**Kick-off: desktop talking robot**

Our online brand wants a small robot figure that sits on a child's desk and chats. It sends speech to our cloud service over 2.4 GHz home Wi-Fi and answers aloud, and its lit face shows that it is awake. Head, arms and legs must take up poses, because buyers will photograph it. We plan 50,000 a year, at a shop price of 49 euros and a factory cost of 14 euros.

What it has to do:

- Stand no more than 180 mm tall, 100 mm wide and 70 mm deep with its arms down, and weigh at most 160 g, so that it ships in our small carton.
- Talk for 2 hours on a charge, and recharge within 3 hours from a phone charger with a USB-C lead. It will be charged in cold bedrooms and on sunny sills, and that has to be safe.
- Hear and be understood at 1 m in a quiet room.
- Look at least 80 degrees to each side, raise an arm at least 100 degrees forward from hanging, stand, and sit on a flat desk. It keeps each pose, also with a 5 g paper flag in a hand.
- Start a conversation at the touch of one finger, without being held and without falling over.
- Survive a push of 20 N on a hand, a foot or an ear when that joint can go no further. Loose limbs are the return we fear most.
- Survive drops of 0.8 m in its carton, with nothing broken and nothing pressing on the battery.
- Meet EN 71 and EN 62115 for ages six and up.

Brand colours are white and metallic gold, with a clean edge between them. Repairs are done at our returns desk with ordinary hand tools. Processes and suppliers are open.

## Design

I start with what the poses cost. A neck, five axes in each arm and two in each leg make fifteen. At one euro apiece, fifteen small geared motors use up the 14 euros before there is a shell or a battery, and a motor would not fit an upper arm about 7 mm thick. So the owner poses the figure by hand, and each joint stays by friction.

**Friction that survives moulding tolerances**

The arm needs little. I estimate it at 7 g, centred 21 mm from the shoulder, with the 5 g flag at 37 mm: 1.4 + 1.8 = about 3 mN m. The simplest joint is a plastic ball gripped by a plastic socket. It would rub the gold paint off the ball, and between two rigid faces 0.1 mm separates stuck from loose. I use rubber O-rings of 1.5 mm cord, squeezed by 0.25 to 0.35 mm. I expect 50 to 70 mN m at the shoulder, 20 at the elbow and 14 at arm twist and wrist, all to be tested. An error of 0.1 mm should leave about half of that, which still holds the flag.

The 20 N push sets the stops. It gives 20 N x 44 mm = 0.88 N m at the neck, x 42 mm = 0.84 N m at the shoulder and, from the toe, x 57 mm = 1.14 N m at the hip and x 37 mm = 0.74 N m at the knee. Each of these joints gets a hidden lug or tail. The neck's lug is 6 mm wide. The hip has two lugs of 44 degrees, each loaded with 1.14 / (2 x 4.3 mm) = 133 N, or 15 MPa in shear.

Arm twist and wrist turn all round, since a stop small enough to fit there would be the first thing to break. Their pin still takes bending: 20 N x 32 mm on a 3 mm shank is 640 / 2.65 = 240 MPa. No ABS peg bears that, so it is a cold-headed steel pin, knurled and pressed in. The same pin serves all four places. Its 4.6 mm seat in the ABS upper arm is weaker: if it takes all the bending, it sees 6 x 640 / (3 x 4.6²) = about 60 MPa.

Shoulder stems, hip washers and knee axles are acetal, which turns in ABS without grease. The ball and upper arm are one piece. An acetal stem enters the ball from its hidden side, and a 2 mm steel pin through both gives the lift. The two hip drums are one moulding with a bar between them, so that the pelvis wall doesn't take a sideways push on a leg alone. With a leg raised forward, that push puts 1,140 / 14 mm³ = 81 MPa on the bar's ends if the pelvis takes no share, about twice what ABS bears. So this moulding is polyamide 6 with 50% glass fibre, which bears about 150 MPa even when moist: 150 / 81 = 1.85 times the load.

**Where the battery fits**

Two AAA cells are 44.5 mm long. Between the pelvis floor and the neck's foot I have 37 mm, and only 42 mm if I scale the figure up to the full 180 mm. A pouch cell fits: 10 x 20 x 27 mm with its protection, 500 mAh. The pelvis is 21 mm wide inside, so a wider cell is out. At a mean of 0.2 A it lasts 500 / 200 = 2.5 h. Charging at 250 mA takes 2 h plus the taper, and the charger reads a thermistor on the cell and works only from 0 to 45 C.

The cell lies in four walls with 0.5 mm of play, which keep neck and shoulders off it in a drop. Three ribs and the hip bar close it in behind.

**Talking without toppling**

A talk button on the chest is the obvious place. A 1.6 N switch 64 mm up tips the figure with 102 mN m, while 147 g standing 14 mm ahead of its heel edge resists with 20. So the button lies flush in the crown and is pressed downward, 5 mm behind the leg axes and well inside the soles.

The main board is 46 mm wide and only the head takes it. The 28 mm speaker fires from the back of the head through a slotted grille. The microphone sits in a silicone boot behind a 1.5 mm hole in the chest, about 70 mm from the speaker, to keep the robot from hearing itself.

For the face I weigh a small display against fixed eyes and a smile. The display would be one of the dearest items and draws current all the time. Six blue LEDs take 47 mA. They sit in separate chambers of a black baffle, behind blue PC diffusers and a smoked PC visor.

**Shells that close on everything**

At 50,000 a year the shells are injection moulded in ABS; printing would cost far more for each piece. Helmet and torso split fore and aft, with 1.8 mm walls. Neck, ears, antennae and shoulder stems are trapped in those seams, which saves screws and leaves no small piece held by glue alone in a child's reach at those places. The antennae are TPU and bend.

Gold pieces are separate mouldings, sprayed before assembly or, for antennae and shoulder stems, moulded in a gold colour, so the colour edge is a part edge and needs no masking line on a white shell. The thigh halves, knuckle halves, boots and soles each serve both sides of the robot, which saves moulds.

Besides wire and the boards' components, bought parts are cell, speaker, microphone, switches, USB-C socket, plugs and their board sockets, two lift pins, 19 O-rings and 28 tapping screws of 2 mm, in two lengths.

No wire enters a limb. Four supply wires and two microphone wires run up the neck's 8.2 mm bore, with slack for the head's turn. The neck's stops keep them from being wound up.

Assembly starts in the torso front: microphone, cell, neck, then the legs on their axle, pressed on two bosses, and the arms, each held by two jaws until the back is on. The port board is screwed into the torso rear, which closes with four screws. The face stack is screwed into the helmet front; ears and antennae are laid in the seam, and the helmet rear closes on them with four more. At the returns desk a screwdriver opens either shell. The cell comes out only after the hip axle, legs and all.

**Check against the brief**

- Size: met. 160 mm tall against 180, 88 mm wide over the ears against 100, about 62 mm deep against 70.
- Mass: estimated at 147 g against 160, with 4 g in it for wires and the boards' components, to be weighed.
- Talk time: 2.5 h by calculation against 2 h, to be tested. Charge: about 2.5 h expected against 3, to be tested, as is the charger's cut-off at 0 and 45 C.
- Wi-Fi: the main board is meant for a 2.4 GHz module; its range in the closed head, near the speaker's steel, is to be tested.
- Hearing and being understood at 1 m: to be tested.
- Head: met, 90 degrees each way against 80. Arm: met, 120 degrees forward against 100, though it has to be lifted outward to pass the helmet.
- Holding poses with the flag: to be tested; the margin is at least four at nominal squeeze. The rings can't be adjusted. A knee springs back about 5 degrees when let go, so it stays only between about straight and 30.
- Standing: to be tested; I expect the centre of mass over the soles, about 85 mm up. Sitting: to be tested. With straight knees I expect about 11 degrees before it tips back; with knees fully bent there is no margin and it needs its hands behind it.
- One-finger talk: the press falls inside the soles; to be tested on a sample.
- 20 N push: not shown at the arm twist, where the pin's seat may see 60 MPa against the 40 or so of ABS; the upper arm needs a stronger plastic before release. The rest is to be tested. Its weak spots are the knee's tail, which sees about 35 MPa against the 40 or so that its ABS bears (40 / 35 = 1.1 times the load), and the hip bar, with 81 MPa on its ends against the 150 that its polyamide bears. Before release both must pass on a sample: the tail a push on the toe at each stop of the knee, the bar a sideways push with a leg raised forward. Both are drawn with sharp roots, which these sums leave out, and need a radius there first. The stops in the thin shells need a sample.
- Carton drops, EN 71 and EN 62115: to be tested.
- Colours: met with separate gold pieces. In plain gold plastic the antennae would not look metallic, so their TPU has a metallic gold pigment, to be matched to the paint on a sample. The gate on the shoulder ball is trimmed flush before painting, since it enters the socket when the arm is lifted high.
- Repairs: met by exchange only. A screwdriver frees each arm whole, and both legs together with their axle; knuckles, thighs and hip caps are bonded, so a broken limb is replaced.
- Cost: not costed, so the 14 euros isn't shown; mouldings, bought parts, painting and assembly must be priced before release. Hand posing, LEDs instead of a display, shared pieces and moulded seats serve it. The number of small pieces, rings and screws works against it.

design.py (build123d, millimetres) builds the pieces and their assembly, and ends with product, the parts list, where each made piece names the folder of its shop programs. Its other words: bodies: what moves as one, the first standing still; joins: how the copies of a body hold; joints: a tree, each at 0 in the pose drawn; stops: copies that meet at the end of a range; cables: drawn only; order: each copy with the way it comes from, and how far; show: about six seconds of the product at work; in_place: wound, tied or threaded where it sits; yearly: how many are made in a year; spec: the ratings, loads, sizes and flows of such a product; drives: what moves each axis; tools: tool points with their payload. Part 1 of 3:

FILE: design.py
"""N9 talking companion robot: a hand-posed figure of moulded shells, with a lit face, microphone, speaker and Wi-Fi board.

Half shells are built toward -y, and "depth" is the distance from their seam; a rear half is turned round when it is placed.
"""
import math

from build123d import *


# ---- Mouldings and fastenings
WALL, RIB, DRAFT, CORE_DRAFT = 1.8, 1.2, 1.0, 0.7
BOSS_D, PILOT_D, CLEAR_D, WELL_D, WELL_FLOOR = 4.6, 1.6, 2.2, 4.4, 2.0  # for 2 mm tapping screws
PLAY, END_GAP, TIGHT = 0.1, 0.15, 0.03  # a seat or a journal, on each side; between two links; a pressed or pinched piece
LEAD_IN = 0.4  # at the mouth of a seat
GATE_GAP = 0.6  # between the face that a piece is gated on and its seat or bore, for the vestige
CORNER_R, ROOT_R = 0.7, 0.3  # the inside corner between two walls; the root of a flange in its slot
# Friction rings (bore, squeeze): NBR, 70 Shore A. Those of neck, shoulder and elbow are squeezed round a journal, the others end-on.
# They run dry, but for the greased one in the neck. BULGE is the room that a ring has beside it
CORD, BULGE = 1.5, 0.35
RINGS = {"neck": (14, 0.25), "shoulder": (6, 0.35), "lift": (4, 0.35), "swivel": (2, 0.35), "elbow": (4, 0.3), "hip": (5, 0.35), "knee": (6, 0.35)}
ROOM = {name: CORD - squeeze for name, (_, squeeze) in RINGS.items()}
BOARD_T = 1.0

# ---- Head. An outline is its right half, (x, z) from top to bottom; a dome is (outline, height of its pole, depth, fullness)
HEAD_Z = 119
HELMET = [(0, 154), (16.3, 151), (28, 143.5), (35, 133), (38.4, 117), (37.2, 104), (31, 94), (17, 88.9), (0, 87.8)]
HELMET_FRONT, HELMET_REAR = (HELMET, HEAD_Z, 30, 2.4), (HELMET, HEAD_Z, 32, 2.15)
BEZEL = [(0, 142.7), (12.2, 141.5), (21.7, 138.8), (25.8, 135.8), (28, 130.4), (28.7, 120.7), (27.8, 109.3), (26, 103.1), (22.2, 99), (14, 97.6), (0, 97.3)]
VISOR = [(0, 138.8), (11.2, 137.8), (19.5, 135.6), (22.8, 133.2), (24.4, 129), (25.1, 120.5), (24.3, 110.1), (22.8, 105), (19.6, 102.4), (12, 101.6), (0, 101.4)]
THROAT = [(0, 87.3), (10.6, 87.85), (13.5, 91.5), (0, 91.5)]  # the low rim that keeps the chin level round the neck
PANEL_LINES, LINE_W, LINE_DEEP = [((19.6, 137), (22.6, 151)), ((21.6, 101), (26.3, 88))], 0.45, 0.25
BEZEL_PROUD, VISOR_SUNK, MASK_SUNK = 0.45, 0.1, 1.9
EYE_X, EYE_Z, EYE_W, EYE_H, EYE_R = 12.3, 120.2, 7.8, 12.5, 3.7
SMILE_Z, SMILE_R, SMILE_TIP, SMILE_T = 115, 5.7, 1.2, 2.1
EYE_SEAT, SMILE_SEAT, LENS_RIM, LENS_T = 24.3, 25.5, 0.8, 1.1
EYE_GATE_X, SMILE_GATE_Z = (edge + LENS_RIM + PLAY - GATE_GAP for edge in (EYE_X + EYE_W / 2, SMILE_Z))
FACE_SEAT, FACE_SCREWS, TAB_W = 12.5, [(7.5, 145.2), (12, 95)], 5
BAFFLE_BACK = FACE_SEAT - 3 * RIB
FACE_BOARD_AT, FACE_BOARD_SCREW = 18, (11.5, 109.5)
FACE_BOARD = [(18.4, 128.6), (18.4, 112.5), (14.4, 111.5), (14.4, 106.3)]
MAIN_BOARD, MAIN_BOARD_WING, MAIN_BOARD_SCREWS = (40, 31.4), 6, [(17.3, 131.3), (-17.3, 106.8)]  # the wing carries the microphone's supply
HELMET_SCREWS, LIP_H, LIP_INSET = [(16, 147), (24, 95)], 1.1, 1.0
WELL_NOTCHES, WELL_NOTCH_W = [(7, 25), (8, 160)], 3.6  # for each of those screws: depth, and degrees outward from upright
EAR_Z, EAR_ROOT_X, EAR_LEAN, EAR_R, EAR_END_X, EAR_END_R = 119.6, 36.3, 5.3, 14, 41.2, 10.6
EAR_SUNK, EAR_FLANGE_R, EAR_FLANGE_T, EAR_LUG_R, EAR_LUG_W, EAR_WELL_X = 5.2, 15.3, 1.5, 16.3, 4, 37.2
EAR_GATE_Y = EAR_FLANGE_R - GATE_GAP
CAP_R, CAP_X, CAP_RING_R = 9.8, 43.9, 5.7
CAP_TAB_AT, CAP_TAB_W, CAP_TAB_SUNK, CAP_TAB_PLAY = 6, 4, 1.5, 0.15
ANTENNA_AT, ANTENNA_LEAN, ANTENNA_BALL, ANTENNA_COLLAR, ANTENNA_STEP = (28, 0, 156.1), 16, 3.9, 3.3, (2.3, 8.7)
ANTENNA_WAIST, ANTENNA_GROOVE, ANTENNA_FOOT = 2.2, (12.4, 14.2), 16.7
SPEAKER_D, SPEAKER_H, SPEAKER_RIM, SPEAKER_RIM_H, SPEAKER_TRAY, SPEAKER_FLOOR, SPEAKER_CUP = 28, 5, 2, 0.6, 2.6, 22, 13.5
SPEAKER_SEAT, GASKET_W, GASKET_T, GASKET_SQUEEZE, CLAMP_AT, CLAMP_T, CLAMP_X = 26.3, 3, 1.0, 0.3, 21.5, 1.5, 18
SPEAKER_AT = SPEAKER_SEAT - GASKET_T + GASKET_SQUEEZE
GRILLE, GRILLE_W, GRILLE_PITCH = [12, 18, 21, 22, 21, 18, 12], 1.5, 3.1
# The talk button lies flush in the crown, just behind the seam. It is pressed downward, over the soles
BUTTON, BUTTON_R, BUTTON_Y, BUTTON_Z, BUTTON_PLAY, BUTTON_SOCKET = (11, 9.6), 3, 5, 148.2, 0.2, 0.9
BUTTON_BOARD, BUTTON_BOARD_Z, RAIL_X = (14.4, 13), 144.2, (5.8, 8.5)
BUTTON_BOARD_Y = BUTTON_BOARD[1] / 2 + PLAY
TACT_W, TACT_BODY_H, TACT_H, TACT_PLUNGER, TACT_TRAVEL = 6, 3.5, 5, 3.5, 0.25

# ---- Neck
NECK_R, NECK_Z = 9.3, (84, 89.2)
NECK_JOURNAL, NECK_FLANGE_R, NECK_FLANGE_Z, NECK_LUG_R, NECK_LUG_W = 7, 8.8, (91.9, 93.9), 11.6, 6
NECK_KEY, NECK_FOOT_Z, NECK_BORE, NECK_CONE = 11, (81.3, 82.6), 8.2, 3

# ---- Torso
TORSO = [(0, 85.8), (10, 85.4), (15.8, 83.6), (20.3, 78.3), (22.3, 69.5), (22.9, 61), (21.8, 51.5), (17, 44.8), (10, 42.7), (0, 42.1)]
TORSO_FRONT, TORSO_REAR = (TORSO, 63, 18, 2.5), (TORSO, 63, 16, 2.5)
ARCH = [(28, 61.6), (23.4, 61.1), (17.2, 60), (13.7, 57.7), (12.1, 52.8), (11.7, 46), (11.4, 38)]
PELVIS_X = 10.5
ARCH_INSIDE = [(30, 36), (9.9, 36), (PELVIS_X, 47), (PELVIS_X, 58.7), (12, 60.6), (17, 61.9), (30, 63.6)]
COLLAR = [(0, 93), (4, 92.8), (8, 92.2), (12.2, 90), (14, 86), (13.3, 81.8), (10.8, 79.1), (7.2, 78.1), (3.6, 77.8), (0, 77.7)]
HEM_PROUD, HEM_W, HEM_EDGE, COLLAR_PROUD, COLLAR_W = 0.5, 2.0, 0.35, 0.9, 1.6
CHEST_Z, ARC_R, ARC_GAP, MIC_HOLE = 64.3, (6.1, 9.8), 4.2, 1.5
ARC_SEAT, ARC_PEG_D, ARC_PEG_ANGLES = 16.2, 1.6, (45, 135)
CHEST_SCREW, PELVIS_SCREW, PELVIS_BOSS_D = (14, 63.4), (4.6, 48), 4.2
MIC_D, MIC_H, MIC_PITCH, MIC_SEAT, MIC_BOOT_D, MIC_BOOT_H, MIC_BOOT_FLOOR = 6, 2.2, 2.2, 15.8, 8, 3.8, 0.8
CELL, CELL_Z, CELL_AT, CELL_TAPE, CELL_PLAY, CRADLE_T = (20, 10, 27), 51, 9.5, 3, 0.5, 1.0
PAD, PAD_R, PAD_T, SHIELD, SHIELD_T, BED_Z, KEEPER_X = (19, 21), 1.5, 1.0, (20, 25), 0.4, (53.2, 56.4, 72.2), 8.8
BEHIND_CELL = CELL[1] - CELL_AT + SHIELD_T + CELL_PLAY
PORT_BOARD, PORT_BOARD_Z, PORT_BOARD_AT, PORT_SCREW_X = (20, 21.2), 63.2, 6.5, 7.4
PANEL, PANEL_Z, PANEL_AT, PANEL_BACK, CONTROL_PLAY = (15, 20), 62, 14.2, 12.7, 0.3
USB_Z, SWITCH_Z, LAMP = 56.3, 62.6, (5.4, 69.6)
USB_SHELL, USB_OPENING = (8.94, 3.26, 7.5), (9.4, 3.6)  # USB Type-C receptacle
SWITCH_BODY, SWITCH_LEVER, SWITCH_TRAVEL, SWITCH_PITCH, KNOB = (8.5, 3.7, 3.5), (2, 1.5, 4), 2, 2.5, (4.2, 3.6)
SLIDER_AT = PANEL_BACK - CONTROL_PLAY - RIB

# ---- Plugs: JST SH, 1 mm pitch, side entry. A socket is (ways, x, y, turn, on the underside) on its board
SOCKET_Y, SOCKET_H, PLUG_OUT = (-2.6, 1.65), 2.9, 1.8
PORT_SOCKETS = {"BT1": (3, 4.2, 5.9, 180, True), "J3": (4, -4.2, 5.9, 180, True)}  # cell, head
MAIN_SOCKETS = {"J1": (4, 0, -11.6, 0, False), "J2": (2, -22.4, -11.6, 0, False), "J3": (2, -16, -11.6, 0, False),  # torso, microphone, speaker
                "J4": (3, 16, -5.5, 180, False), "J5": (2, -8, -11.6, 0, False)}  # face, button
BUTTON_SOCKETS = {"J1": (2, 0, -1.8, 0, True)}
FACE_SOCKETS = {"J1": (3, -4, 2, 270, True)}

# ---- Arms. An arm is built hanging along -z, with +x outward
SHOULDER_X, SHOULDER_Z, SHOULDER_LEAN, BALL_R, FLANK = 23.5, 78.8, 22, 7, 3.8
STEM_EYE_R, STEM_W, STEM_TOP, STEM_LAND, STEM_FLANGE_R, STEM_FLANGE_T = 4.7, 5.2, 2.7, 0.9, 4.9, 1
STEM_BORE, STEM_SEAT, JAW_R, JAW_H = RINGS["shoulder"][0] / 2 + ROOM["shoulder"], (BALL_R + 0.05, BALL_R + 0.05 + STEM_LAND + CORD + BULGE), 5.7, 2.4
STEM_LUG_R, STEM_LUG_T, STEM_LUG_FLANK = 7.6, 2, 1.6  # each flank lies STEM_LUG_FLANK from the axis
FRONT_STOP_T, REAR_STOP_T = 2, 3  # the lug's stops; the cell's cradle backs the front one
STEM_GATE_X = STEM_EYE_R - GATE_GAP
LIFT_PIN = (2, 12)
UPPER_ARM, COLLAR_AT, ARM_R, ARM_OFFSET, FOREARM = 17.7, 10, 3.6, 1, 10.4  # the arm lies ARM_OFFSET outward of the ball's centre
PIN_R, PIN_SUNK, PIN_NECK, PIN_COLLAR_R, PIN_COLLAR_T, PIN_PIP = 1.5, 4.6, 1.7, 2.6, 0.9, 0.9  # the steel pin of twist and wrist
TONGUE_R, TONGUE_HALF, HORN = 4.3, 3.6, 5.4
DISC_R, DISC_HALF, CUFF_TOP, CUFF_R = 6, 7, 2.4, (6.1, 6.6)
ELBOW_SEAT, ELBOW_SLOT, PIVOT_D, DOWEL_D = 5, TONGUE_HALF + PLAY, 4, 1.6
PALM = [(-2.9, 0), (4, 0), (4.2, -7.8), (3.1, -11.2), (1, -10.6), (-1.5, -8.9), (-4.4, -6.2), (-4, -2.2)]
HAND_PLATE = [(3.2, -0.8), (4.6, -1.1), (4.8, -7.7), (3.6, -11.8), (2.4, -11.3), (3.2, -7.5)]
FINGER = [(2.6, -8.5), (2, -11.9), (-0.2, -13.8), (-3.4, -13.9), (-6, -11.8), (-6.8, -9), (-5, -6.6), (-2, -6.6)]
THUMB = [[(-3.1, -0.8), (-0.2, -2.6), (-2.1, -5.6), (-5.5, -3.7)], [(-5, -3.5), (-2.9, -5), (-6.3, -9.6), (-8.6, -7.4)], [(-8, -7.5), (-6.2, -8.9), (-7.7, -11), (-8.8, -10.1)]]
THUMB_WEB = [(-2.8, -0.5), (-3.6, -0.9), (-4.5, -2.6), (-5.1, -6), (-7.1, -8.7), (-6.6, -10), (-4, -6.8), (-2.6, -4)]
GRIP_AT, GRIP_D, PALM_HALF, THUMB_AT, THUMB_TO = (-1.5, -8.9), 4.2, 5.4, 2.2, (6.8, 7.6, 7.2)
FINGER_W, FINGER_INSETS, FINGER_JOINTS, CREASE, CREASE_REACH = 2.55, [(0.15, -0.1), (0.52, 0.27)], (1, 3), 0.5, 3.5

# ---- Legs. A thigh is built about its hip, with +x outward, and turned round for the right leg; a boot's rows are (z, half width, depth)
LEG_X, HIP_Z, KNEE_Z = 20, 51, 31
DRUM_R, DRUM_X = 7.3, (12.3, 17.7)
SEAT_R = DRUM_R - 0.4  # the drum's seat on the pelvis
DRUM_KEY, HIP_BAR_Z, SPIGOT_R, SPIGOT_END, SPIGOT_FLATS = (9.4, 8), (44.9, HIP_Z + DRUM_R), BOSS_D / 2, 22.3, 3.6
HIP_BAR_Y = (BEHIND_CELL, DRUM_KEY[0] / 2)
TRACK_R, HIP_LUG_ARC, HIP_LUG_H = (2.7, 5.9), 44, 2
THIGH = [(0, 7.2), (2.5, 6.95), (4.9, 6.1), (6.4, 4.4)]
THIGH_HEM, THIGH_END, SHELF, KNEE_R, KNEE_HALF, HIP_CAP_R, HIP_CAP_X = 12, 15.6, 7.6, 6.5, 4.8, 4.3, 7.1
HIP_WASHER, HIP_WASHER_AT, HIP_CAP_SEAT = (3.9, 2.3), ROOM["hip"], 3.9
THIGH_ROOM, THIGH_DOWEL_Z, TAIL_X, TAIL_R, TAIL_W = (-5.4, -8.9), -12.8, 3.6, 8.6, 2.4
AXLE_R, AXLE_END, AXLE_FLATS, AXLE_DISC = 2.1, 6.8, 2.2, (4.3, 1.2)
SOLE_H, SOLE, SOLE_FLOOR, SOLE_RIM, SOLE_EDGE, SOLE_WELT, TREAD_Y = 5.2, (13.7, 21.3, 15.2), 1.8, 2.8, 0.8, 1.1, (-6, 2)
BOOT_FRONT = [(SOLE_H, 12.3, 15.2), (13.5, 11.5, 13.5), (24.5, 10.2, 10.9), (30, 9.5, 9.6)]
BOOT_REAR = [(SOLE_H, 12.3, 13.4), (13.5, 11.5, 12.3), (24.5, 10.2, 10.6), (30, 9.5, 9.5)]
BOOT_CUFF = [(22, 9.6, 9.9), (30.5, 8.5, 8.6), (35, 7.6, 7.7)]
BOOT_EDGE, GAITER_TOP, CUFF_RIM = 0.7, [(-1, 29.8), (3, 29.2), (5.5, 27.2), (8, 25.2), (13, 24.2)], [(-1, 34.3), (3, 33.6), (6, 31.7), (10, 30)]
TOE, TOE_AT = ([(0, 14.4), (6, 13.4), (10, 9.6), (11.3, 4), (9, -2.5), (0, -5)], 4, 13.2, 3), 6
BOOT_SCREW_Z, SOLE_LUG_AT, SOLE_LUG_T, SOLE_PEG_D = 18.3, (6, 8.3), 1.6, 2.5
BOOT_WALL, BOOT_GATE_X, GATE_POCKET = 1.6, 11.4, (1.4, 3.2)
BOOT_TAB, BOOT_TAB_H = (7.5, 8.7, 26, 28.6), 2  # (x0, x1, z0, z1) in the seam, under each end of the knee axle

# ---- Ranges (twist and wrist turn all round), and each arm's pose: swing, lift, twist, elbow, wrist
NECK_TURN, SWING, LIFT, ELBOW, HIP = 90, (-45, 120), (21, 81), 90, (-15, 100)
KNEE = (-5, 35)  # its rings spring back 5 degrees from each stop, to straight and to 30
POSE = {1: (0, 34, 0, 0, 0), -1: (58, 36, -5, 34, -16)}

REAR = Rot(0, 0, 180)
BASE = (Align.CENTER, Align.CENTER, Align.MIN)
TO_FRONT = Rot(90, 0, 0)  # turns +z to -y
OUTWARD = Rot(0, 90, 0)  # turns +z to +x
DOWNWARD = Rot(180, 0, 0)
SHOULDER = Pos(SHOULDER_X, 0, SHOULDER_Z) * Rot(0, -SHOULDER_LEAN, 0)
ANTENNA = Pos(ANTENNA_AT) * Rot(0, ANTENNA_LEAN, 0)
EAR_ROOT = Plane((EAR_ROOT_X, 0, 0), x_dir=(0, 1, 0), z_dir=(math.cos(math.radians(EAR_LEAN)), 0, math.sin(math.radians(EAR_LEAN))))
EAR_RIM = Pos(EAR_ROOT_X - EAR_SUNK, 0, 0) * Rot(0, -EAR_LEAN, 0)


# ---------------------------------------------------------------- Shapes that the pieces share

def across(depth):
    """The sketch plane at that depth: its x and y are the piece's x and z."""
    return Plane.XZ.offset(depth)


def both(*solids):
    return [s for solid in solids for s in (solid, solid.mirror(Plane.YZ))]


def pairs(places):
    return [(side * x, z) for x, z in places for side in (1, -1)]


def post(x, z, d, near, far, draft=CORE_DRAFT):
    """A boss, peg or hole from depth near to far, d across at near; a negative draft narrows it."""
    grown = (far - near) * math.tan(math.radians(draft))
    start = Plane((x, -near, z), x_dir=(0.6, 0, 0.8), z_dir=(0, -1, 0))
    return Solid.make_cone(d / 2, d / 2 + grown, far - near, start) if draft else Solid.make_cylinder(d / 2, far - near, start)


def drafted(sketch, near, far, draft):
    """A sketch drawn out from depth near to far, widening by the draft."""
    face = across(near) * sketch.face()
    return Solid.extrude_taper(face, (0, near - far, 0), -draft) if draft else Solid.extrude(face, (0, near - far, 0))


def wedge(points, near, far, draft=CORE_DRAFT):
    with BuildSketch() as sketch:
        Polygon(*points, align=None)
    return drafted(sketch.sketch, near, far, draft)


def rib(x0, x1, z0, z1, near, far, draft=CORE_DRAFT):
    return wedge([(x0, z0), (x1, z0), (x1, z1), (x0, z1)], near, far, draft)


def tablet(x, z, w, h, r, near, far, draft=CORE_DRAFT):
    with BuildSketch() as sketch:
        with Locations((x, z)):
            RectangleRounded(w, h, r)
    return drafted(sketch.sketch, near, far, draft)


def turned(*profile):
    """A body of revolution about z, from (radius, z) points that start and end on the axis."""
    with BuildPart() as body:
        with BuildSketch(Plane.XZ):
            Polygon(*profile, align=None)
        revolve(axis=Axis.Z)
    return body.solid()


def rod(r, z0, z1):
    return Solid.make_cylinder(r, z1 - z0, Plane.XY.offset(z0))


def ring_seat(name):
    """The radius that clears a ring which is squeezed end-on, and the height that it is squeezed to."""
    return RINGS[name][0] / 2 + CORD + PLAY, ROOM[name]


def mouth(x0, x1, z0, z1, at=0.0):
    """The lead-in of a half seat, where it opens on the seam."""
    return rib(x0 - LEAD_IN, x1 + LEAD_IN, z0 - LEAD_IN, z1 + LEAD_IN, at, at + 0.9, -35)


def layer(z0, z1):
    """What lies between two heights at the neck's journal. Its faces are flat cones, for a mould that parts on the axis."""
    slope = math.tan(math.radians(NECK_CONE))
    inner, outer = NECK_JOURNAL * slope, (12 - NECK_JOURNAL) * slope
    return turned((0, z0 - inner), (12, z0 + outer), (12, z1 - outer), (0, z1 + inner))


def marks(half, inset):
    """Forty points with their headings round a symmetric outline, set in by inset."""
    side = Edge.make_spline([Vector(x, 0, z) for x, z in half], tangents=[(1, 0, 0), (-1, 0, 0)])
    right = [(side.position_at(k / 20), side.tangent_at(k / 20)) for k in range(21)]
    right = [(p + Vector(t.Z, 0, -t.X) * inset, t) for p, t in right]
    return right + [(Vector(-p.X, 0, p.Z), Vector(t.X, 0, -t.Z)) for p, t in right[-2:0:-1]]


def loop(points, depth, start, size=1.0, pole=0.0):
    points = points[start:] + points[:start + 1]
    places = [Vector(p.X * size, -depth, pole + (p.Z - pole) * size) for p, _ in points]
    return Wire([Edge.make_spline(places[k:k + 21], [points[k][1], points[k + 20][1]], parameters=list(range(21))) for k in (0, 20)])


def sleeve(half, near, far, inset, draft=0.0):
    """An outline drawn out from depth near to far; it is set in by inset at near, and widens by the draft."""
    end = inset - (far - near) * math.tan(math.radians(draft))
    return Solid.make_loft([loop(marks(half, inset), near, 9), loop(marks(half, end), far, 9)], ruled=True)


def dome(shape, inset=0.0):
    """Half of a rounded body: its outline at the seam, drawn in to a pole. It leaves the seam with 1.5 degrees of draft or more."""
    half, pole, depth, full = shape
    points, sections = marks(half, inset), []
    for k in range(11):
        c, s = math.cos(math.radians(8.7 * k)), math.sin(math.radians(8.7 * k))
        reach = (c ** full + s ** full) ** (-1 / full)
        sections.append(loop(points, (depth - inset) * reach * s, 0, reach * c * (1 - 0.03 * reach * s), pole))
    return Solid.make_loft(sections)


def seam_lip(half, zones, near, far, play):
    """The step in a seam, over these stretches of it: (x0, x1, z0, z1) on the left side."""
    with BuildPart() as lip:
        add(sleeve(half, near, far, LIP_INSET - play, 3 * (play == 0)))
        add(sleeve(half, near - 1, far + 1, WALL - 0.03 + 2 * play), mode=Mode.SUBTRACT)
        add(both(*(rib(x0 - play, x1 + play, z0 - play, z1 + play, -3, 3, 0) for x0, x1, z0, z1 in zones)), mode=Mode.INTERSECT)
    return lip.solids()


def screw_boss(x, z, near, far):
    return post(x, z, BOSS_D, near, far)


def pilot(x, z, near, length):
    """A tapping screw's hole, with its lead-in."""
    return Pos(x, -near, z) * TO_FRONT * turned((0, -0.1), (PILOT_D / 2 + 0.35, -0.1), (PILOT_D / 2, 0.35), (PILOT_D / 2 - 0.07, length), (0, length))


def well(x, z, far):
    """The recess and the clearance hole of a screw that closes two halves."""
    return [post(x, z, WELL_D, WELL_FLOOR, far), post(x, z, CLEAR_D, -1, WELL_FLOOR + 1, 0)]


def outer_edges(part, deeper):
    """The rims of a piece's curved front: the edges that its foremost faces share with its walls."""
    front = [f for f in part.faces() if f.center().Y < -deeper and f.normal_at().Y < -0.6]
    return [e for f in front for e in f.edges() if sum(any(e.is_same(k) for k in g.edges()) for g in front) == 1]


# ---------------------------------------------------------------- Head

def ear_seat():
    """The ear's hole, and the slot of its flange: it narrows from the seam, and pinches the flange fore and aft."""
    slot = OUTWARD * rod(EAR_FLANGE_R + 0.05, -1, 3) & rib(-PLAY, EAR_FLANGE_T + PLAY, -20, 20, 0, 17, -0.5)
    key = rib(-PLAY, EAR_FLANGE_T + PLAY, -EAR_LUG_R - PLAY, -EAR_R, 0, EAR_LUG_W / 2 + PLAY, -0.5)
    hole = OUTWARD * rod(EAR_R + 0.2, 27, 45) & EAR_RIM * rib(EAR_FLANGE_T / 2, 20, -20, 20, -20, 20, 0)
    return [hole, *(EAR_RIM * s for s in (slot, key, OUTWARD * rod(EAR_R - 1.4, -3, 1), mouth(-PLAY, EAR_FLANGE_T + PLAY, -EAR_FLANGE_R, EAR_FLANGE_R)))]


def ear_ribs():
    """The wall that the ear's flange bears on when it is pushed in, and the ribs that hold the flange to it."""
    wall = EAR_RIM * rib(-RIB - PLAY, 0.2, -EAR_R - 3.6, EAR_R + 3, 0, 24, 0.5)
    return [wall, *(EAR_RIM * rib(0, 9, z0, z1, 0, 24, 0.5) for z0, z1 in ((-EAR_R - 3.6, 0.6 - EAR_R), (-6.6, -5.4), (5.4, 6.6), (EAR_R - 0.6, EAR_R + 3)))]


def helmet_seats():
    """What the seam takes hold of: the ears, the antennae and the neck."""
    top, bottom = ANTENNA_GROOVE
    collar = ANTENNA_COLLAR + 0.05
    antenna = turned((0, -7), (collar, -7), (collar, -top), (ANTENNA_WAIST, -top), (ANTENNA_WAIST, -bottom), (collar + PLAY, -bottom), (collar + PLAY, -ANTENNA_FOOT - 0.3), (0, -ANTENNA_FOOT - 0.3))
    r, floor = NECK_JOURNAL + ROOM["neck"], NECK_FLANGE_Z[0] - CORD - BULGE
    neck = (rod(NECK_R + 0.15, 87, 90) & layer(79, NECK_Z[1])).fuse(rod(NECK_JOURNAL + PLAY, 88, 95), rod(r, 89, 96) & layer(floor, 95))
    return [*both(ANTENNA * antenna, *(Pos(0, 0, EAR_Z) * s for s in ear_seat())), neck, mouth(-r, r, floor + LEAD_IN - PLAY, NECK_FLANGE_Z[1])]


def helmet_ribs():
    return [rib(-11.5, 11.5, 86, NECK_FLANGE_Z[0] - PLAY, 0, 20), *both(ANTENNA * rib(-7.2, 4.8, -ANTENNA_GROOVE[1] + PLAY, -8, 0, 22), *(Pos(0, 0, EAR_Z) * s for s in ear_ribs()))]


def helmet_lip(near, far, play):
    """Over the crown and along the jaw."""
    return seam_lip(HELMET, [(RAIL_X[1] + 1, 18, 140, 160), (13, 40, 85, 100.5)], near, far, play)


def button_plan(grow, low, high, draft=0.0):
    """The talk button's outline in the rear half, square at the seam, drawn up between two heights. Its sides lean in toward the back."""
    with BuildPart() as plan:
        for z in (low, high):
            by = grow - (z - low) * math.tan(math.radians(draft))
            wide, long = (size / 2 + by for size in BUTTON)
            with BuildSketch(Plane.XY.offset(z)) as outline:
                Polygon((-wide, long - BUTTON_Y), (PLAY - wide, -long - BUTTON_Y), (wide - PLAY, -long - BUTTON_Y), (wide, long - BUTTON_Y), align=None)
                fillet(outline.vertices().group_by(Axis.Y)[0], BUTTON_R + by)
        loft(ruled=True)
    return plan.solid()


def button_seats():
    """The button's notch in the crown, and the grooves that its wings and its board slide into."""
    half, end, top = BUTTON_BOARD[0] / 2 + 2 * PLAY, BUTTON_BOARD[1] + PLAY, BUTTON_BOARD_Z + BOARD_T
    return [button_plan(BUTTON_PLAY, BUTTON_Z, 156), rib(-half, half, top + RIB, BUTTON_Z + RIB + 2 * PLAY, 0, BUTTON_Y + BUTTON[1] / 2 - 2, -0.5),
            rib(-half, half, BUTTON_BOARD_Z - PLAY, top + PLAY, 0, end, -0.5), mouth(PLAY - half, half - PLAY, BUTTON_BOARD_Z, top)]


def helmet_wall(shape):
    return dome(shape).fuse(turned(*THROAT) & rib(-20, 20, 80, 95, 0, 20, 0)) - dome(shape, WALL)


def panel_lines():
    lines = []
    for (x0, z0), (x1, z1) in PANEL_LINES:
        strip = wedge([(x0, z0), (x0 + LINE_W, z0), (x1 + LINE_W, z1), (x1, z1)], -1, 30, 0)
        lines += both(*strip.cut(dome(HELMET_FRONT, LINE_DEEP)).solids())
    return lines


def make_helmet_front():
    with BuildPart() as shell:
        add(helmet_ribs())
        add([screw_boss(x, z, 0, 22) for x, z in pairs(HELMET_SCREWS)])
        add(rib(-RIB / 2, RIB / 2, BUTTON_BOARD_Z - 0.3, 156, 0, 22, 0.5))  # keeps the button and its board in their grooves
        add([screw_boss(x, z, FACE_SEAT, 26) for x, z in pairs(FACE_SCREWS)])
        add(dome(HELMET_FRONT, WALL / 2), mode=Mode.INTERSECT)
        add(helmet_wall(HELMET_FRONT))
        add(panel_lines(), mode=Mode.SUBTRACT)
        add(sleeve(BEZEL, 13, 32, -0.27, -CORE_DRAFT), mode=Mode.SUBTRACT)
        add(helmet_seats(), mode=Mode.SUBTRACT)
        add(helmet_lip(-LIP_H, 0, 0))
        add([pilot(x, z, 0, 7) for x, z in pairs(HELMET_SCREWS)] + [pilot(x, z, FACE_SEAT, 5) for x, z in pairs(FACE_SCREWS)], mode=Mode.SUBTRACT)
    return shell.part


def well_notches():
    """Where a screw's well runs out through the helmet's slope, its lip is cut back to a land."""
    return both(*(Pos(x, 0, z) * Rot(0, lean, 0) * rib(-WELL_NOTCH_W / 2, WELL_NOTCH_W / 2, 0, WELL_D, depth, 20)
                  for (x, z), (depth, lean) in zip(HELMET_SCREWS, WELL_NOTCHES)))


def make_helmet_rear():
    with BuildPart() as shell:
        add(post(0, HEAD_Z, SPEAKER_D + 2.8, SPEAKER_AT - 1, 34) - post(0, HEAD_Z, SPEAKER_D - 3.6, SPEAKER_AT - 2, 35, -CORE_DRAFT))
        add(helmet_ribs())
        add(both(rib(NECK_FLANGE_R + 0.4, NECK_LUG_R + 0.2, NECK_Z[1], NECK_FLANGE_Z[1], NECK_LUG_W / 2, 20)))  # the neck's stops
        add(both(rib(*RAIL_X, BUTTON_BOARD_Z - RIB - PLAY, 156, 0, 26, 0.5)))  # the rails of the button and its board
        add([post(x, z, WELL_D + 2 * RIB, 0, 26) for x, z in pairs(HELMET_SCREWS)])
        add(both(screw_boss(CLAMP_X, HEAD_Z, CLAMP_AT, 32), rib(SPEAKER_D / 2 + 0.6, CLAMP_X, HEAD_Z - 1.5, HEAD_Z + 1.5, SPEAKER_AT - 1, 32)))
        add(dome(HELMET_REAR, WALL / 2), mode=Mode.INTERSECT)
        add(helmet_wall(HELMET_REAR))
        add(helmet_seats(), mode=Mode.SUBTRACT)
        add(button_seats(), mode=Mode.SUBTRACT)
        add(helmet_lip(-1, LIP_H + PLAY, PLAY), mode=Mode.SUBTRACT)
        add([s for x, z in pairs(HELMET_SCREWS) for s in well(x, z, 30)], mode=Mode.SUBTRACT)
        add(well_notches(), mode=Mode.SUBTRACT)
        add([post(0, HEAD_Z, SPEAKER_D + 0.3, SPEAKER_AT - 2, SPEAKER_SEAT, 0), *both(pilot(CLAMP_X, HEAD_Z, CLAMP_AT, 5.1))], mode=Mode.SUBTRACT)
        with BuildSketch(across(SPEAKER_SEAT)):  # sound grille
            for k, length in enumerate(GRILLE):
                with Locations((0, HEAD_Z + (k - len(GRILLE) // 2) * GRILLE_PITCH)):
                    SlotOverall(length, GRILLE_W)
        extrude(amount=8, mode=Mode.SUBTRACT)
    return shell.part


def face_tabs(near):
    """Four screw tabs that reach out from the middle of the face."""
    with BuildPart() as tabs:
        with BuildSketch(across(near)):
            for x, z in pairs(FACE_SCREWS):
                with Locations((x, z + math.copysign(7.5, HEAD_Z - z))):
                    SlotCenterToCenter(15, TAB_W, rotation=90)
            with Locations(*pairs(FACE_SCREWS)):
                Circle(CLEAR_D / 2, mode=Mode.SUBTRACT)
        extrude(amount=RIB)
    return tabs.solids()


def face_room(half, near, inset, sunk):
    """The inside of a skirt that stands from depth near up to the face."""
    return sleeve(half, near - 1, 33, inset, -CORE_DRAFT) & dome(HELMET_FRONT, sunk)


def rounded_room(half, near, inset, sunk):
    """That room, with a radius where the skirt meets the face."""
    with BuildPart() as room:
        add(face_room(half, near, inset, sunk))
        fillet(outer_edges(room.part, 18), CORNER_R)
    return room.part


def make_bezel():
    near = FACE_SEAT - RIB
    with BuildPart() as bezel:
        add(sleeve(BEZEL, near, 33, -0.15, -CORE_DRAFT))
        add(dome(HELMET_FRONT, -BEZEL_PROUD), mode=Mode.INTERSECT)
        add(sleeve(VISOR, near - 2, 34, -0.1), mode=Mode.SUBTRACT)
        fillet(outer_edges(bezel.part, 18), 0.5)
        add(face_tabs(near))
        add(rounded_room(BEZEL, near, RIB - 0.15, 1.2), mode=Mode.SUBTRACT)
    return bezel.part


def make_visor():
    near = FACE_SEAT - 2 * RIB
    with BuildPart() as visor:
        add(sleeve(VISOR, near, 33, -0.05, -CORE_DRAFT))
        add(dome(HELMET_FRONT, VISOR_SUNK), mode=Mode.INTERSECT)
        fillet(outer_edges(visor.part, 20), 1.2)
        add(face_tabs(near))
        add(rounded_room(VISOR, near, 1.3, MASK_SUNK - 0.25), mode=Mode.SUBTRACT)
        add(sleeve(VISOR, near - LEAD_IN, near + 2 * LEAD_IN, 1.3 - 2 * LEAD_IN, -45), mode=Mode.SUBTRACT)  # leads the baffle in, and clears the root of its flange
    return visor.part


def eye(x, grow, near, far, draft=0.0):
    return tablet(x, EYE_Z, EYE_W + 2 * grow, EYE_H + 2 * grow, EYE_R + grow, near, far, draft)


def smile(grow, near, far):
    with BuildSketch() as sketch:
        with BuildLine():
            outer, inner = SMILE_R + grow, SMILE_R - SMILE_TIP - grow
            ThreePointArc((-outer, SMILE_Z + grow), (0, SMILE_Z - outer), (outer, SMILE_Z + grow))
            ThreePointArc((-inner, SMILE_Z + grow), (0, SMILE_Z - SMILE_R + SMILE_T + grow), (inner, SMILE_Z + grow))
            Line((-outer, SMILE_Z + grow), (-inner, SMILE_Z + grow))
            Line((outer, SMILE_Z + grow), (inner, SMILE_Z + grow))
        make_face()
    return drafted(sketch.sketch, near, far, 0)


def smile_chamber(grow, near, far, draft=0.0):
    return tablet(0, SMILE_Z - SMILE_R / 2, 2 * (SMILE_R + grow), SMILE_R + 2 * grow, 0.6 + grow, near, far, draft)


def light_chambers():
    grow = LENS_RIM + 0.2
    return [eye(EYE_X, grow, FACE_BOARD_AT - 1, EYE_SEAT, -CORE_DRAFT), eye(-EYE_X, grow, FACE_BOARD_AT - 1, EYE_SEAT, -CORE_DRAFT),
            smile_chamber(grow, FACE_BOARD_AT - 1, SMILE_SEAT, -CORE_DRAFT)]


def chamber_walls():
    """The outside of the three light chambers, which run into each other."""
    grow = LENS_RIM + 0.2 + 1.1
    with BuildPart() as walls:
        add(smile_chamber(grow, FACE_BOARD_AT, 30, CORE_DRAFT))
        add(both(eye(EYE_X, grow, FACE_BOARD_AT, 30, CORE_DRAFT)))
        fillet([edge for edge in walls.edges(Select.NEW) if edge.length > 10], 2 * CORNER_R)
        add(dome(HELMET_FRONT, MASK_SUNK + 0.6), mode=Mode.INTERSECT)
    return walls.part


def make_baffle():
    """The black face mask behind the visor, with a light chamber for each eye and the smile. It carries the face board and the main board."""
    with BuildPart() as cup:
        add(sleeve(VISOR, BAFFLE_BACK, 33, 1.5, -CORE_DRAFT))
        add(dome(HELMET_FRONT, MASK_SUNK), mode=Mode.INTERSECT)
        fillet(outer_edges(cup.part, 18), CORNER_R + RIB)
        add(sleeve(VISOR, BAFFLE_BACK, BAFFLE_BACK + RIB, -1.4))
        fillet([edge for edge in cup.edges(Select.NEW) if edge.center().Y < -BAFFLE_BACK - RIB / 2], CORNER_R)
        add(face_tabs(BAFFLE_BACK))
        add(rounded_room(VISOR, BAFFLE_BACK, 2.7, MASK_SUNK + 1.3), mode=Mode.SUBTRACT)
        add(chamber_walls())
        fillet(cup.edges(Select.NEW), CORNER_R)
    with BuildPart() as baffle:
        add([screw_boss(x, z, FACE_BOARD_AT, 30) for x, z in pairs([FACE_BOARD_SCREW])] + [screw_boss(x, z, BAFFLE_BACK, 30) for x, z in MAIN_BOARD_SCREWS])
        add(face_room(VISOR, BAFFLE_BACK, 2.1, MASK_SUNK + 0.6), mode=Mode.INTERSECT)
        add(cup.part)
        add(light_chambers(), mode=Mode.SUBTRACT)
        add([eye(EYE_X, 0.05, EYE_SEAT - 1, 31), eye(-EYE_X, 0.05, EYE_SEAT - 1, 31), smile(0.05, SMILE_SEAT - 1, 31)], mode=Mode.SUBTRACT)
        add([pilot(x, z, FACE_BOARD_AT, 5.7) for x, z in pairs([FACE_BOARD_SCREW])] + [pilot(x, z, BAFFLE_BACK, 9) for x, z in MAIN_BOARD_SCREWS], mode=Mode.SUBTRACT)
    return baffle.part


def make_eye_lens():
    """The left eye's diffuser."""
    with BuildPart() as lens:
        add(eye(EYE_X, 0, EYE_SEAT, 31, -CORE_DRAFT))
        add(dome(HELMET_FRONT, MASK_SUNK + 0.1), mode=Mode.INTERSECT)
        add(eye(EYE_X, LENS_RIM, EYE_SEAT - LENS_T, EYE_SEAT))
        add(eye(EYE_X, -RIB, EYE_SEAT - 2, EYE_SEAT + 0.5, -DRAFT), mode=Mode.SUBTRACT)
        split(bisect_by=Plane.YZ.offset(EYE_GATE_X), keep=Keep.BOTTOM)
    return lens.part


def make_smile_lens():
    with BuildPart() as lens:
        add(smile(0, SMILE_SEAT, 31))
        add(dome(HELMET_FRONT, MASK_SUNK + 0.1), mode=Mode.INTERSECT)
        add(smile_chamber(LENS_RIM, SMILE_SEAT - LENS_T, SMILE_SEAT))
        split(bisect_by=Plane.XY.offset(SMILE_GATE_Z), keep=Keep.BOTTOM)
    return lens.part


def ear_cone(inset):
    """The ear's outside along x, or with an inset its room."""
    end = Plane.YZ.offset(EAR_END_X - inset)
    with BuildPart() as cone:
        for plane, r in ((Plane(EAR_ROOT.origin - Vector(EAR_SUNK + inset, 0, 0), EAR_ROOT.x_dir, EAR_ROOT.z_dir), EAR_R + 0.1),
                         (Plane(EAR_ROOT.origin - Vector(inset / 2, 0, 0), EAR_ROOT.x_dir, EAR_ROOT.z_dir), EAR_R), (end, EAR_END_R + inset / 2)):
            with BuildSketch(plane):
                Circle(r - inset)
        loft(ruled=True)
    return cone.part


def make_ear_boss():
    with BuildPart() as boss:
        add(ear_cone(0))
        fillet(boss.faces().sort_by(Axis.X)[-1].edges(), 0.7)
        add(EAR_RIM * OUTWARD * turned((0, 0), (EAR_FLANGE_R, 0), (EAR_FLANGE_R - 0.2, EAR_FLANGE_T), (0, EAR_FLANGE_T)))  # the flange
        fillet([edge for edge in boss.edges(Select.NEW) if EAR_ROOT.to_local_coords(edge @ 0).Z > EAR_FLANGE_T / 2 - EAR_SUNK], ROOT_R)
        add(EAR_RIM * wedge([(0, -EAR_LUG_R), (EAR_FLANGE_T, 0.2 - EAR_LUG_R), (EAR_FLANGE_T, -EAR_R), (0, -EAR_R)], -EAR_LUG_W / 2, EAR_LUG_W / 2, 0))  # and its key
        add(ear_cone(1.5), mode=Mode.SUBTRACT)
        add(OUTWARD * turned((0, EAR_WELL_X - 1.5), (3.6, EAR_WELL_X - 1.5), (3.7, EAR_END_X - 1), (0, EAR_END_X - 1)))  # takes the cap's boss
        fillet(boss.faces().filter_by(Plane.YZ).sort_by(Axis.X)[-2].edges(), CORNER_R)
        add([ear_well(), *(Pos(EAR_END_X, 0, 0) * OUTWARD * slot for slot in cap_tabs(CAP_TAB_PLAY, -3, 1))], mode=Mode.SUBTRACT)
        split(bisect_by=across(-EAR_GATE_Y), keep=Keep.TOP)
    return boss.part


def ear_well():
    return OUTWARD * turned((0, 30), (CLEAR_D / 2, 30), (CLEAR_D / 2, EAR_WELL_X), (BOSS_D / 2 + 0.05, EAR_WELL_X), (BOSS_D / 2 + 0.15, EAR_END_X + 1), (0, EAR_END_X + 1))


def cap_tabs(grow, z0, z1):
    """Two tabs of the ear cap stand in slots of the ear, so that the cap can't be turned off its screw."""
    with BuildPart() as tabs:
        with BuildSketch(Plane.XY.offset(z0)):
            with GridLocations(0, 2 * CAP_TAB_AT, 1, 2):
                Rectangle(CAP_TAB_W + 2 * grow, RIB + 2 * grow)
        extrude(amount=z1 - z0)
        chamfer(tabs.edges().group_by(Axis.Z)[0], 0.3)
    return tabs.solids()


def make_ear_cap():
    """Built along z from the face that lies on the ear."""
    high, foot = CAP_X - EAR_END_X, EAR_WELL_X - EAR_END_X
    with BuildPart() as cap:
        Cone(CAP_R, CAP_R - 0.05, high, align=BASE)
        fillet(cap.faces().sort_by(Axis.Z)[-1].edges(), 1.3)
        Cone(CAP_R - 1.5, CAP_R - 1.8, high - 1.6, align=BASE, mode=Mode.SUBTRACT)
        add(turned((0, foot), (BOSS_D / 2 - 0.3, foot), (BOSS_D / 2 - 0.06, foot + 0.3), (BOSS_D / 2, high - 1), (0, high - 1)))
        add(cap_tabs(0, -CAP_TAB_SUNK, high - 1))
        add(Pos(0, 0, foot) * Rot(-90, 0, 0) * pilot(0, 0, 0, 5.1), mode=Mode.SUBTRACT)
        with BuildSketch(Plane.XY.offset(high)):
            Circle(CAP_RING_R + LINE_W / 2)
            Circle(CAP_RING_R - LINE_W / 2, mode=Mode.SUBTRACT)
            Circle(0.7)
        extrude(amount=-LINE_DEEP, mode=Mode.SUBTRACT)
    return cap.part


def make_antenna():
    """Built down from the centre of its ball: a tapered stalk on a stepped collar."""
    (top, bottom), (stalk, step) = ANTENNA_GROOVE, ANTENNA_STEP
    with BuildPart() as antenna:
        with BuildSketch(Plane.XZ) as profile:
            with BuildLine():
                ball = CenterArc((0, 0), ANTENNA_BALL, 90, -148)
                Spline(ball @ 1, (1.85, -4.2), (1.95, -6), (stalk, -step))
                Polyline((stalk, -step), (ANTENNA_COLLAR, -step - 0.2), (ANTENNA_COLLAR, -top), (ANTENNA_WAIST, -top), (ANTENNA_WAIST, -bottom), (ANTENNA_COLLAR, -bottom),
                         (ANTENNA_COLLAR, -ANTENNA_FOOT), (0, -ANTENNA_FOOT), ball @ 0)
            make_face()
            fillet(profile.vertices().filter_by_position(Axis.X, ANTENNA_COLLAR - 0.1, ANTENNA_COLLAR + 0.1).sort_by(Axis.Y)[-1], 0.5)
        revolve(axis=Axis.Z)
    return antenna.part


def make_button():
    """Built like the helmet's rear half, whose crown it continues. Its wings keep it in, and it slips over the switch's plunger."""
    plunger = BUTTON_BOARD_Z + BOARD_T + TACT_H
    with BuildPart() as button:
        add(button_plan(0, BUTTON_Z, 156, 0.5))
        add(dome(HELMET_REAR), mode=Mode.INTERSECT)
        add(rib(-BUTTON_BOARD[0] / 2, BUTTON_BOARD[0] / 2, BUTTON_Z, BUTTON_Z + RIB, 1, BUTTON_Y + BUTTON[1] / 2 - BUTTON_R, 0))
        add(button_hollow(), mode=Mode.SUBTRACT)
        add(Pos(0, -BUTTON_Y, 0) * rod(TACT_PLUNGER / 2 + 0.9, plunger - BUTTON_SOCKET, plunger + 2.2))
        add([Pos(0, -BUTTON_Y, 0) * rod(r, BUTTON_Z, z) for r, z in ((TACT_PLUNGER / 2 + PLAY, plunger), (1.1, plunger + 1.2))], mode=Mode.SUBTRACT)
    return button.part


def button_hollow():
    return button_plan(-1.1, BUTTON_Z - 1, 156, 0.5) & dome(HELMET_REAR, WALL)

def neck_bore():
    return turned((0, 79), (NECK_BORE / 2, 79), (NECK_BORE / 2 + 0.1, NECK_Z[0] + 1.8), (NECK_JOURNAL - 1.7, NECK_Z[0] + 2.2), (NECK_JOURNAL - 1.35, 110), (0, 110))


def keyed(wide, deep, z0, z1):
    return rib(-wide / 2, wide / 2, z0, z1, 0, deep / 2, -CORE_DRAFT).fuse(REAR * rib(-wide / 2, wide / 2, z0, z1, 0, deep / 2, -CORE_DRAFT))


def make_neck():
    low, high = NECK_FLANGE_Z
    with BuildPart() as neck:
        add(rod(NECK_FLANGE_R, low - 1, high + 1))
        add(rib(-NECK_LUG_W / 2, NECK_LUG_W / 2, low, high, NECK_JOURNAL, NECK_LUG_R, -CORE_DRAFT))
        add(layer(low, high), mode=Mode.INTERSECT)
        add([rod(NECK_JOURNAL, NECK_Z[1] - 0.5, low + 0.5), rod(NECK_R, 80, 90) & layer(*NECK_Z)])
        add([keyed(NECK_KEY, NECK_KEY, NECK_FOOT_Z[1] - 0.5, NECK_Z[0] + 0.5), keyed(NECK_KEY + 4, NECK_KEY + 2, *NECK_FOOT_Z)])  # square key and foot
        notch = rib(-1.6, 1.6, 80, NECK_FOOT_Z[1], 0, 9)
        add([neck_bore(), notch, REAR * notch], mode=Mode.SUBTRACT)  # ways for the wires
    return neck.part


def make_speaker_clamp():
    """Built along z from its back, toward the speaker."""
    reach = SPEAKER_AT - SPEAKER_RIM_H - 0.5 - CLAMP_AT + CLAMP_T
    with BuildPart() as clamp:
        with BuildSketch():
            SlotCenterToCenter(2 * CLAMP_X, 5.4)
            with GridLocations(2 * CLAMP_X, 0, 2, 1):
                Circle(CLEAR_D / 2, mode=Mode.SUBTRACT)
        extrude(amount=CLAMP_T)
        Cone(SPEAKER_D / 2, SPEAKER_D / 2 - 0.1, reach, align=BASE)
        Cone(SPEAKER_D / 2 - 1.8, SPEAKER_D / 2 - 1.7, reach, align=BASE, mode=Mode.SUBTRACT)
    return clamp.part


def make_speaker_gasket():
    with BuildPart() as gasket:
        Cylinder(SPEAKER_D / 2, GASKET_T, align=BASE)
        Cylinder(SPEAKER_D / 2 - GASKET_W, GASKET_T, align=BASE, mode=Mode.SUBTRACT)
    return gasket.part


# ---------------------------------------------------------------- Torso

def arch(grow, draft):
    """The opening over the left hip, grown into the body."""
    curve, wires = Edge.make_spline([Vector(x, 0, z) for x, z in ARCH]), []
    for depth in (-1, 21):
        by = grow + depth * math.tan(math.radians(draft))
        points = [curve.position_at(k / 14) + Vector(curve.tangent_at(k / 14).Z, 0, -curve.tangent_at(k / 14).X) * by - Vector(0, depth, 0) for k in range(15)]
        corner = Vector(30, -depth, 36)
        wires.append(Wire([Edge.make_spline(points, parameters=list(range(15))), Edge.make_line(points[-1], corner), Edge.make_line(corner, points[0])]))
    return Solid.make_loft(wires, ruled=True)


def flank(grow, draft=DRAFT, low=-14):
    """What lies beyond the left shoulder's sloping face."""
    return SHOULDER * rib(-FLANK - grow, 12, low, 16, 0, 21, draft)


def torso_room(shape, part):
    """The inside of a torso half; with part = 0.5, all that lies within the middle of its wall."""
    with BuildPart() as room:
        add(dome(shape, WALL * part))
        add(both(flank(WALL * part), Pos(0.7 * (1 - part) * 2, 0, -1.8 * (1 - part)) * wedge(ARCH_INSIDE, 0, 21)), mode=Mode.SUBTRACT)
    return room.part


def long_edges(hem):
    """The edges that run along a hem's crest."""
    return [edge for edge in hem.edges() if edge.center().Y < -1 and edge.length > 15]


def torso_skin(shape):
    with BuildPart() as hems:
        add(both(arch(HEM_W, -DRAFT), flank(1.5, -DRAFT, -8.6)))
        add(dome(shape, -HEM_PROUD), mode=Mode.INTERSECT)
        fillet(long_edges(hems), HEM_EDGE)
    with BuildPart() as collar:
        add(sleeve(COLLAR, -1, 21, 0, -DRAFT) - sleeve(COLLAR, -2, 22, COLLAR_W + 0.3, DRAFT))
        add(dome(shape, -COLLAR_PROUD), mode=Mode.INTERSECT)
        split(bisect_by=Plane.YZ)
        fillet(long_edges(collar), HEM_EDGE)
        mirror(about=Plane.YZ)
    with BuildPart() as skin:
        add(dome(shape))
        add(hems.part)
        add(collar.part)
        add(both(arch(0, DRAFT), flank(0)), mode=Mode.SUBTRACT)
        add(Pos(0, 0, HIP_Z) * OUTWARD * rod(SEAT_R, -DRUM_X[0], DRUM_X[0]) & rib(-20, 20, 40, 60, 0, 10, 0))  # the drums' seats
    return skin.part


def torso_seats():
    """What the seam takes hold of: the neck, the shoulders and the hip axle."""
    wide, high = DRUM_KEY
    near, far = STEM_SEAT
    shoulder = [SHOULDER * Solid.make_sphere(BALL_R + 0.15), SHOULDER * OUTWARD * rod(STEM_BORE, -far, -near), SHOULDER * OUTWARD * rod(STEM_FLANGE_R + 0.6, -near, -FLANK)]
    key = (PELVIS_X - 1, DRUM_X[0] + 1, HIP_Z - high / 2 - 0.06, HIP_Z + high / 2 + 0.06)
    hip = [Pos(0, 0, HIP_Z) * OUTWARD * rod(DRUM_R + PLAY, PELVIS_X, 19) & rib(DRUM_X[0] - PLAY, 20, 40, 62, -1, 9, -CORE_DRAFT), rib(*key, -1, wide / 2 + 0.05, -CORE_DRAFT), mouth(*key)]
    half = NECK_KEY / 2 + 0.07
    neck = [rod(NECK_R + PLAY, 80, 90) & layer(NECK_Z[0], 91), rib(-half, half, 80, NECK_Z[0] + 1, -1, NECK_KEY / 2 + 0.05, -DRAFT), mouth(-half, half, NECK_FOOT_Z[0], NECK_Z[0] + 1)]
    return both(*shoulder, *hip) + neck


def torso_lip(near, far, play):
    """Beside the neck, under the arms and along the pelvis."""
    return seam_lip(TORSO, [(NECK_R + 2, 15, 80, 90), (19.5, 30, 63.5, 69), (1.5, 8.5, 38, 45)], near, far, play)


def shoulder_jaws():
    """Two jaws of the front half reach past the seam. They lead the stem's ring in, and hold the arm by it until the back is on."""
    near, far = STEM_SEAT
    jaws = rib(-far + PLAY, -near - PLAY, -JAW_R, JAW_R, -JAW_H, 0, 0)
    way_in = rib(-far, -near, -STEM_BORE, STEM_BORE, -JAW_H - 1, 1, 0).fuse(mouth(-far, -near, -STEM_BORE, STEM_BORE, -JAW_H))
    return both(*(SHOULDER * jaw for jaw in jaws.cut(way_in).solids()))


def jaw_notches():
    near, far = STEM_SEAT
    return both(SHOULDER * rib(-far - PLAY, -near + PLAY, -JAW_R - PLAY, JAW_R + PLAY, 0, JAW_H + PLAY, 0))


def torso_ribs(stop_t):
    """The neck's pad, the shoulders' bearing ribs, and the stops that the stems' lugs lie flat under. These are pushed along the seam, and don't pry it open."""
    near, far = STEM_SEAT
    start = math.sqrt((STEM_FLANGE_R + 0.3) ** 2 - STEM_LUG_FLANK ** 2)
    stop = rib(-far - STEM_LUG_T - PLAY, -far + 0.5, STEM_LUG_FLANK + 0.02, STEM_LUG_FLANK + stop_t, start, 18, 0.5)
    bearing = rib(-far + PLAY, -near - PLAY, -11.5, 14, 0, 18, 0.5)
    return [rib(-12, 12, NECK_FOOT_Z[1] + PLAY, 90, 0, 16), *both(SHOULDER * bearing, SHOULDER * stop)]


def cell_cradle():
    """Four walls round the cell, which keep the neck and the shoulders off it. The microphone's leads pass through the middle; each side wall's foot ties a screw boss to the hip's arch."""
    low, high, side = CELL_Z - CELL_PLAY, CELL_Z + CELL[2] + CELL_PLAY, CELL[0] / 2 + CELL_PLAY
    back, (tie_x, tie_z) = side + CRADLE_T, (size + 1 for size in CHEST_SCREW)
    corner = wedge([(side, 57), (tie_x, 57), (tie_x, tie_z), (back, tie_z), (back, high + RIB), (1.5, high + RIB), (1.5, high), (side, high)], 0, 19)
    return [rib(-7.5, 7.5, low - RIB, low, 0, 19), *both(corner)]


def cell_bed():
    return both(*(rib(1.5, CELL[0] / 2 + CELL_PLAY + CRADLE_T / 2, z - RIB / 2, z + RIB / 2, CELL_AT + PAD_T, 19) for z in BED_Z))


def chest_room():
    """The inside of the front half round the cradle, with a radius where its floor, its sides and the hips' arches meet the chest."""
    with BuildPart() as room:
        add(torso_room(TORSO_FRONT, 1))
        add(cell_cradle(), mode=Mode.SUBTRACT)
        chest = room.faces().filter_by(GeomType.BSPLINE).sort_by(SortBy.AREA)[-2:]
        roots = [edge for face in chest for edge in face.edges() if edge.center().Y < -1 and abs(edge.center().X) > 2]
        fillet([edge for edge in roots if edge.center().Z < CELL_Z + CELL[2] - CELL_TAPE], CORNER_R)
    return room.part


def chest_arc(grow, near, far):
    """The upper arc's outline, about the microphone."""
    with BuildSketch() as sketch:
        Circle(ARC_R[1] + grow)
        Circle(ARC_R[0] - grow, mode=Mode.SUBTRACT)
        split(bisect_by=Plane.XZ.offset(grow - ARC_GAP / 2), keep=Keep.BOTTOM)
        fillet(sketch.vertices(), 0.7 + grow)
    return drafted(sketch.sketch, near, far, 0)


def arc_pegs(d, near, far):
    r = sum(ARC_R) / 2
    return [post(r * math.cos(math.radians(a)), r * math.sin(math.radians(a)), d, near, far, 0) for a in ARC_PEG_ANGLES]


def arc_recesses():
    return [Pos(0, 0, CHEST_Z) * Rot(0, turn, 0) * chest_arc(0.15, ARC_SEAT, 20) for turn in (0, 180)]


def pelvis_boss(near, far, tight=0.0):
    """A stretch of the tapered boss that the hip axle is pushed on to."""
    return post(*PELVIS_SCREW, PELVIS_BOSS_D - tight + 2 * (near + HIP_BAR_Y[1]) * math.tan(math.radians(CORE_DRAFT)), near, far)


def make_torso_front():
    with BuildPart() as shell:
        add(torso_ribs(FRONT_STOP_T))
        add(both(screw_boss(*CHEST_SCREW, 0, 18), pelvis_boss(0, 18)))
        add([post(0, CHEST_Z, 2 * ARC_R[1] + 2.6, ARC_SEAT - 1.4, 19), post(0, CHEST_Z, MIC_BOOT_D + 2.2, MIC_SEAT - MIC_BOOT_H, 19)])
        add(cell_bed())
        add(torso_room(TORSO_FRONT, 0.5), mode=Mode.INTERSECT)
        add(torso_skin(TORSO_FRONT) - chest_room())
        add(torso_seats(), mode=Mode.SUBTRACT)
        add([*torso_lip(-LIP_H, 0, 0), *shoulder_jaws(), *both(pelvis_boss(-HIP_BAR_Y[1], 0))])
        add(arc_recesses(), mode=Mode.SUBTRACT)
        add([Pos(0, 0, CHEST_Z) * Rot(0, turn, 0) * hole for turn in (0, 180) for hole in arc_pegs(ARC_PEG_D + 0.1, ARC_SEAT - 1.5, 17)], mode=Mode.SUBTRACT)
        add([post(0, CHEST_Z, MIC_BOOT_D - 0.2, MIC_SEAT - MIC_BOOT_H - 1, MIC_SEAT, -CORE_DRAFT), post(0, CHEST_Z, MIC_HOLE, MIC_SEAT - 1, 20, 0)], mode=Mode.SUBTRACT)
        add(both(pilot(*CHEST_SCREW, 0, 7), pilot(*PELVIS_SCREW, -HIP_BAR_Y[1], 10)), mode=Mode.SUBTRACT)
    return shell.part


def control_recess():
    return tablet(0, PANEL_Z, *PANEL, 3, PANEL_AT, 18, 3)


def make_torso_rear():
    near, far = PANEL_BACK - 0.2, PANEL_AT + 1
    long, high = (KNOB[0] + SWITCH_TRAVEL) / 2 + CONTROL_PLAY, KNOB[1] / 2 + CONTROL_PLAY
    with BuildPart() as shell:
        add(torso_ribs(REAR_STOP_T))
        add(both(post(*CHEST_SCREW, WELL_D + 2 * RIB, 0, 18), post(*PELVIS_SCREW, WELL_D + 2 * RIB, HIP_BAR_Y[1], 18)))  # the lower wells clamp the hip axle
        add([rib(x - RIB / 2, x + RIB / 2, PORT_BOARD_Z + PORT_BOARD[1] / 2 + 0.6, CELL_Z + CELL[2], BEHIND_CELL, 18, 0.5) for x in (-KEEPER_X, 0, KEEPER_X)])  # with the axle, they shut the cell in
        add([tablet(0, PANEL_Z, PANEL[0] + 3, PANEL[1] + 3, 4.5, PANEL_BACK, 18), *both(post(PORT_SCREW_X, SWITCH_Z, BOSS_D - 0.4, PORT_BOARD_AT, 18))])
        add(torso_room(TORSO_REAR, 0.5), mode=Mode.INTERSECT)
        add(torso_skin(TORSO_REAR) - torso_room(TORSO_REAR, 1))
        add(torso_seats(), mode=Mode.SUBTRACT)
        add([*torso_lip(-1, LIP_H + PLAY, PLAY), *jaw_notches()], mode=Mode.SUBTRACT)
        add(both(*well(*CHEST_SCREW, 20), *(Pos(0, -HIP_BAR_Y[1], 0) * s for s in well(*PELVIS_SCREW, 20))), mode=Mode.SUBTRACT)
        add([control_recess(), *both(pilot(PORT_SCREW_X, SWITCH_Z, PORT_BOARD_AT, 5.7))], mode=Mode.SUBTRACT)
        add([tablet(0, USB_Z, *USB_OPENING, 1.5, near, far, 0), rib(-long, long, SWITCH_Z - high, SWITCH_Z + high, near, far, 0), post(*LAMP, 1.2, near, far, 0)], mode=Mode.SUBTRACT)
    return shell.part


def make_chest_arc():
    inner, outer = ARC_R
    with BuildPart() as arc:
        with BuildSketch(Plane.XY):
            with BuildLine():
                crown = ThreePointArc((inner - 1, -18.1), ((inner + outer) / 2, -17.9), (outer + 1, -16.9))
                Polyline(crown @ 1, (outer + 1, -ARC_SEAT), (inner - 1, -ARC_SEAT), crown @ 0)
            make_face()
        revolve(axis=Axis.Y)
        add(chest_arc(0, ARC_SEAT - 1, 20), mode=Mode.INTERSECT)
        fillet(arc.faces().sort_by(Axis.Y)[0].edges(), 0.35)
        add(arc_pegs(ARC_PEG_D, ARC_SEAT - 1.4, ARC_SEAT))
    return arc.part


def make_mic_boot():
    """Built along z from the face that seals on the chest. Its lip closes behind the capsule."""
    with BuildPart() as boot:
        add(turned((0, 0), (MIC_BOOT_D / 2 - 0.3, 0), (MIC_BOOT_D / 2, 0.4), (MIC_BOOT_D / 2, MIC_BOOT_H), (0, MIC_BOOT_H)))
        add([rod(MIC_D / 2 - 0.15, MIC_BOOT_FLOOR, MIC_BOOT_FLOOR + MIC_H), rod(MIC_D / 2 - 0.45, 0, MIC_BOOT_H)], mode=Mode.SUBTRACT)
    return boot.part


def cell_sheet(size, thickness):
    with BuildPart() as sheet:
        with BuildSketch():
            RectangleRounded(*size, PAD_R)
        extrude(amount=thickness)
    return sheet.part
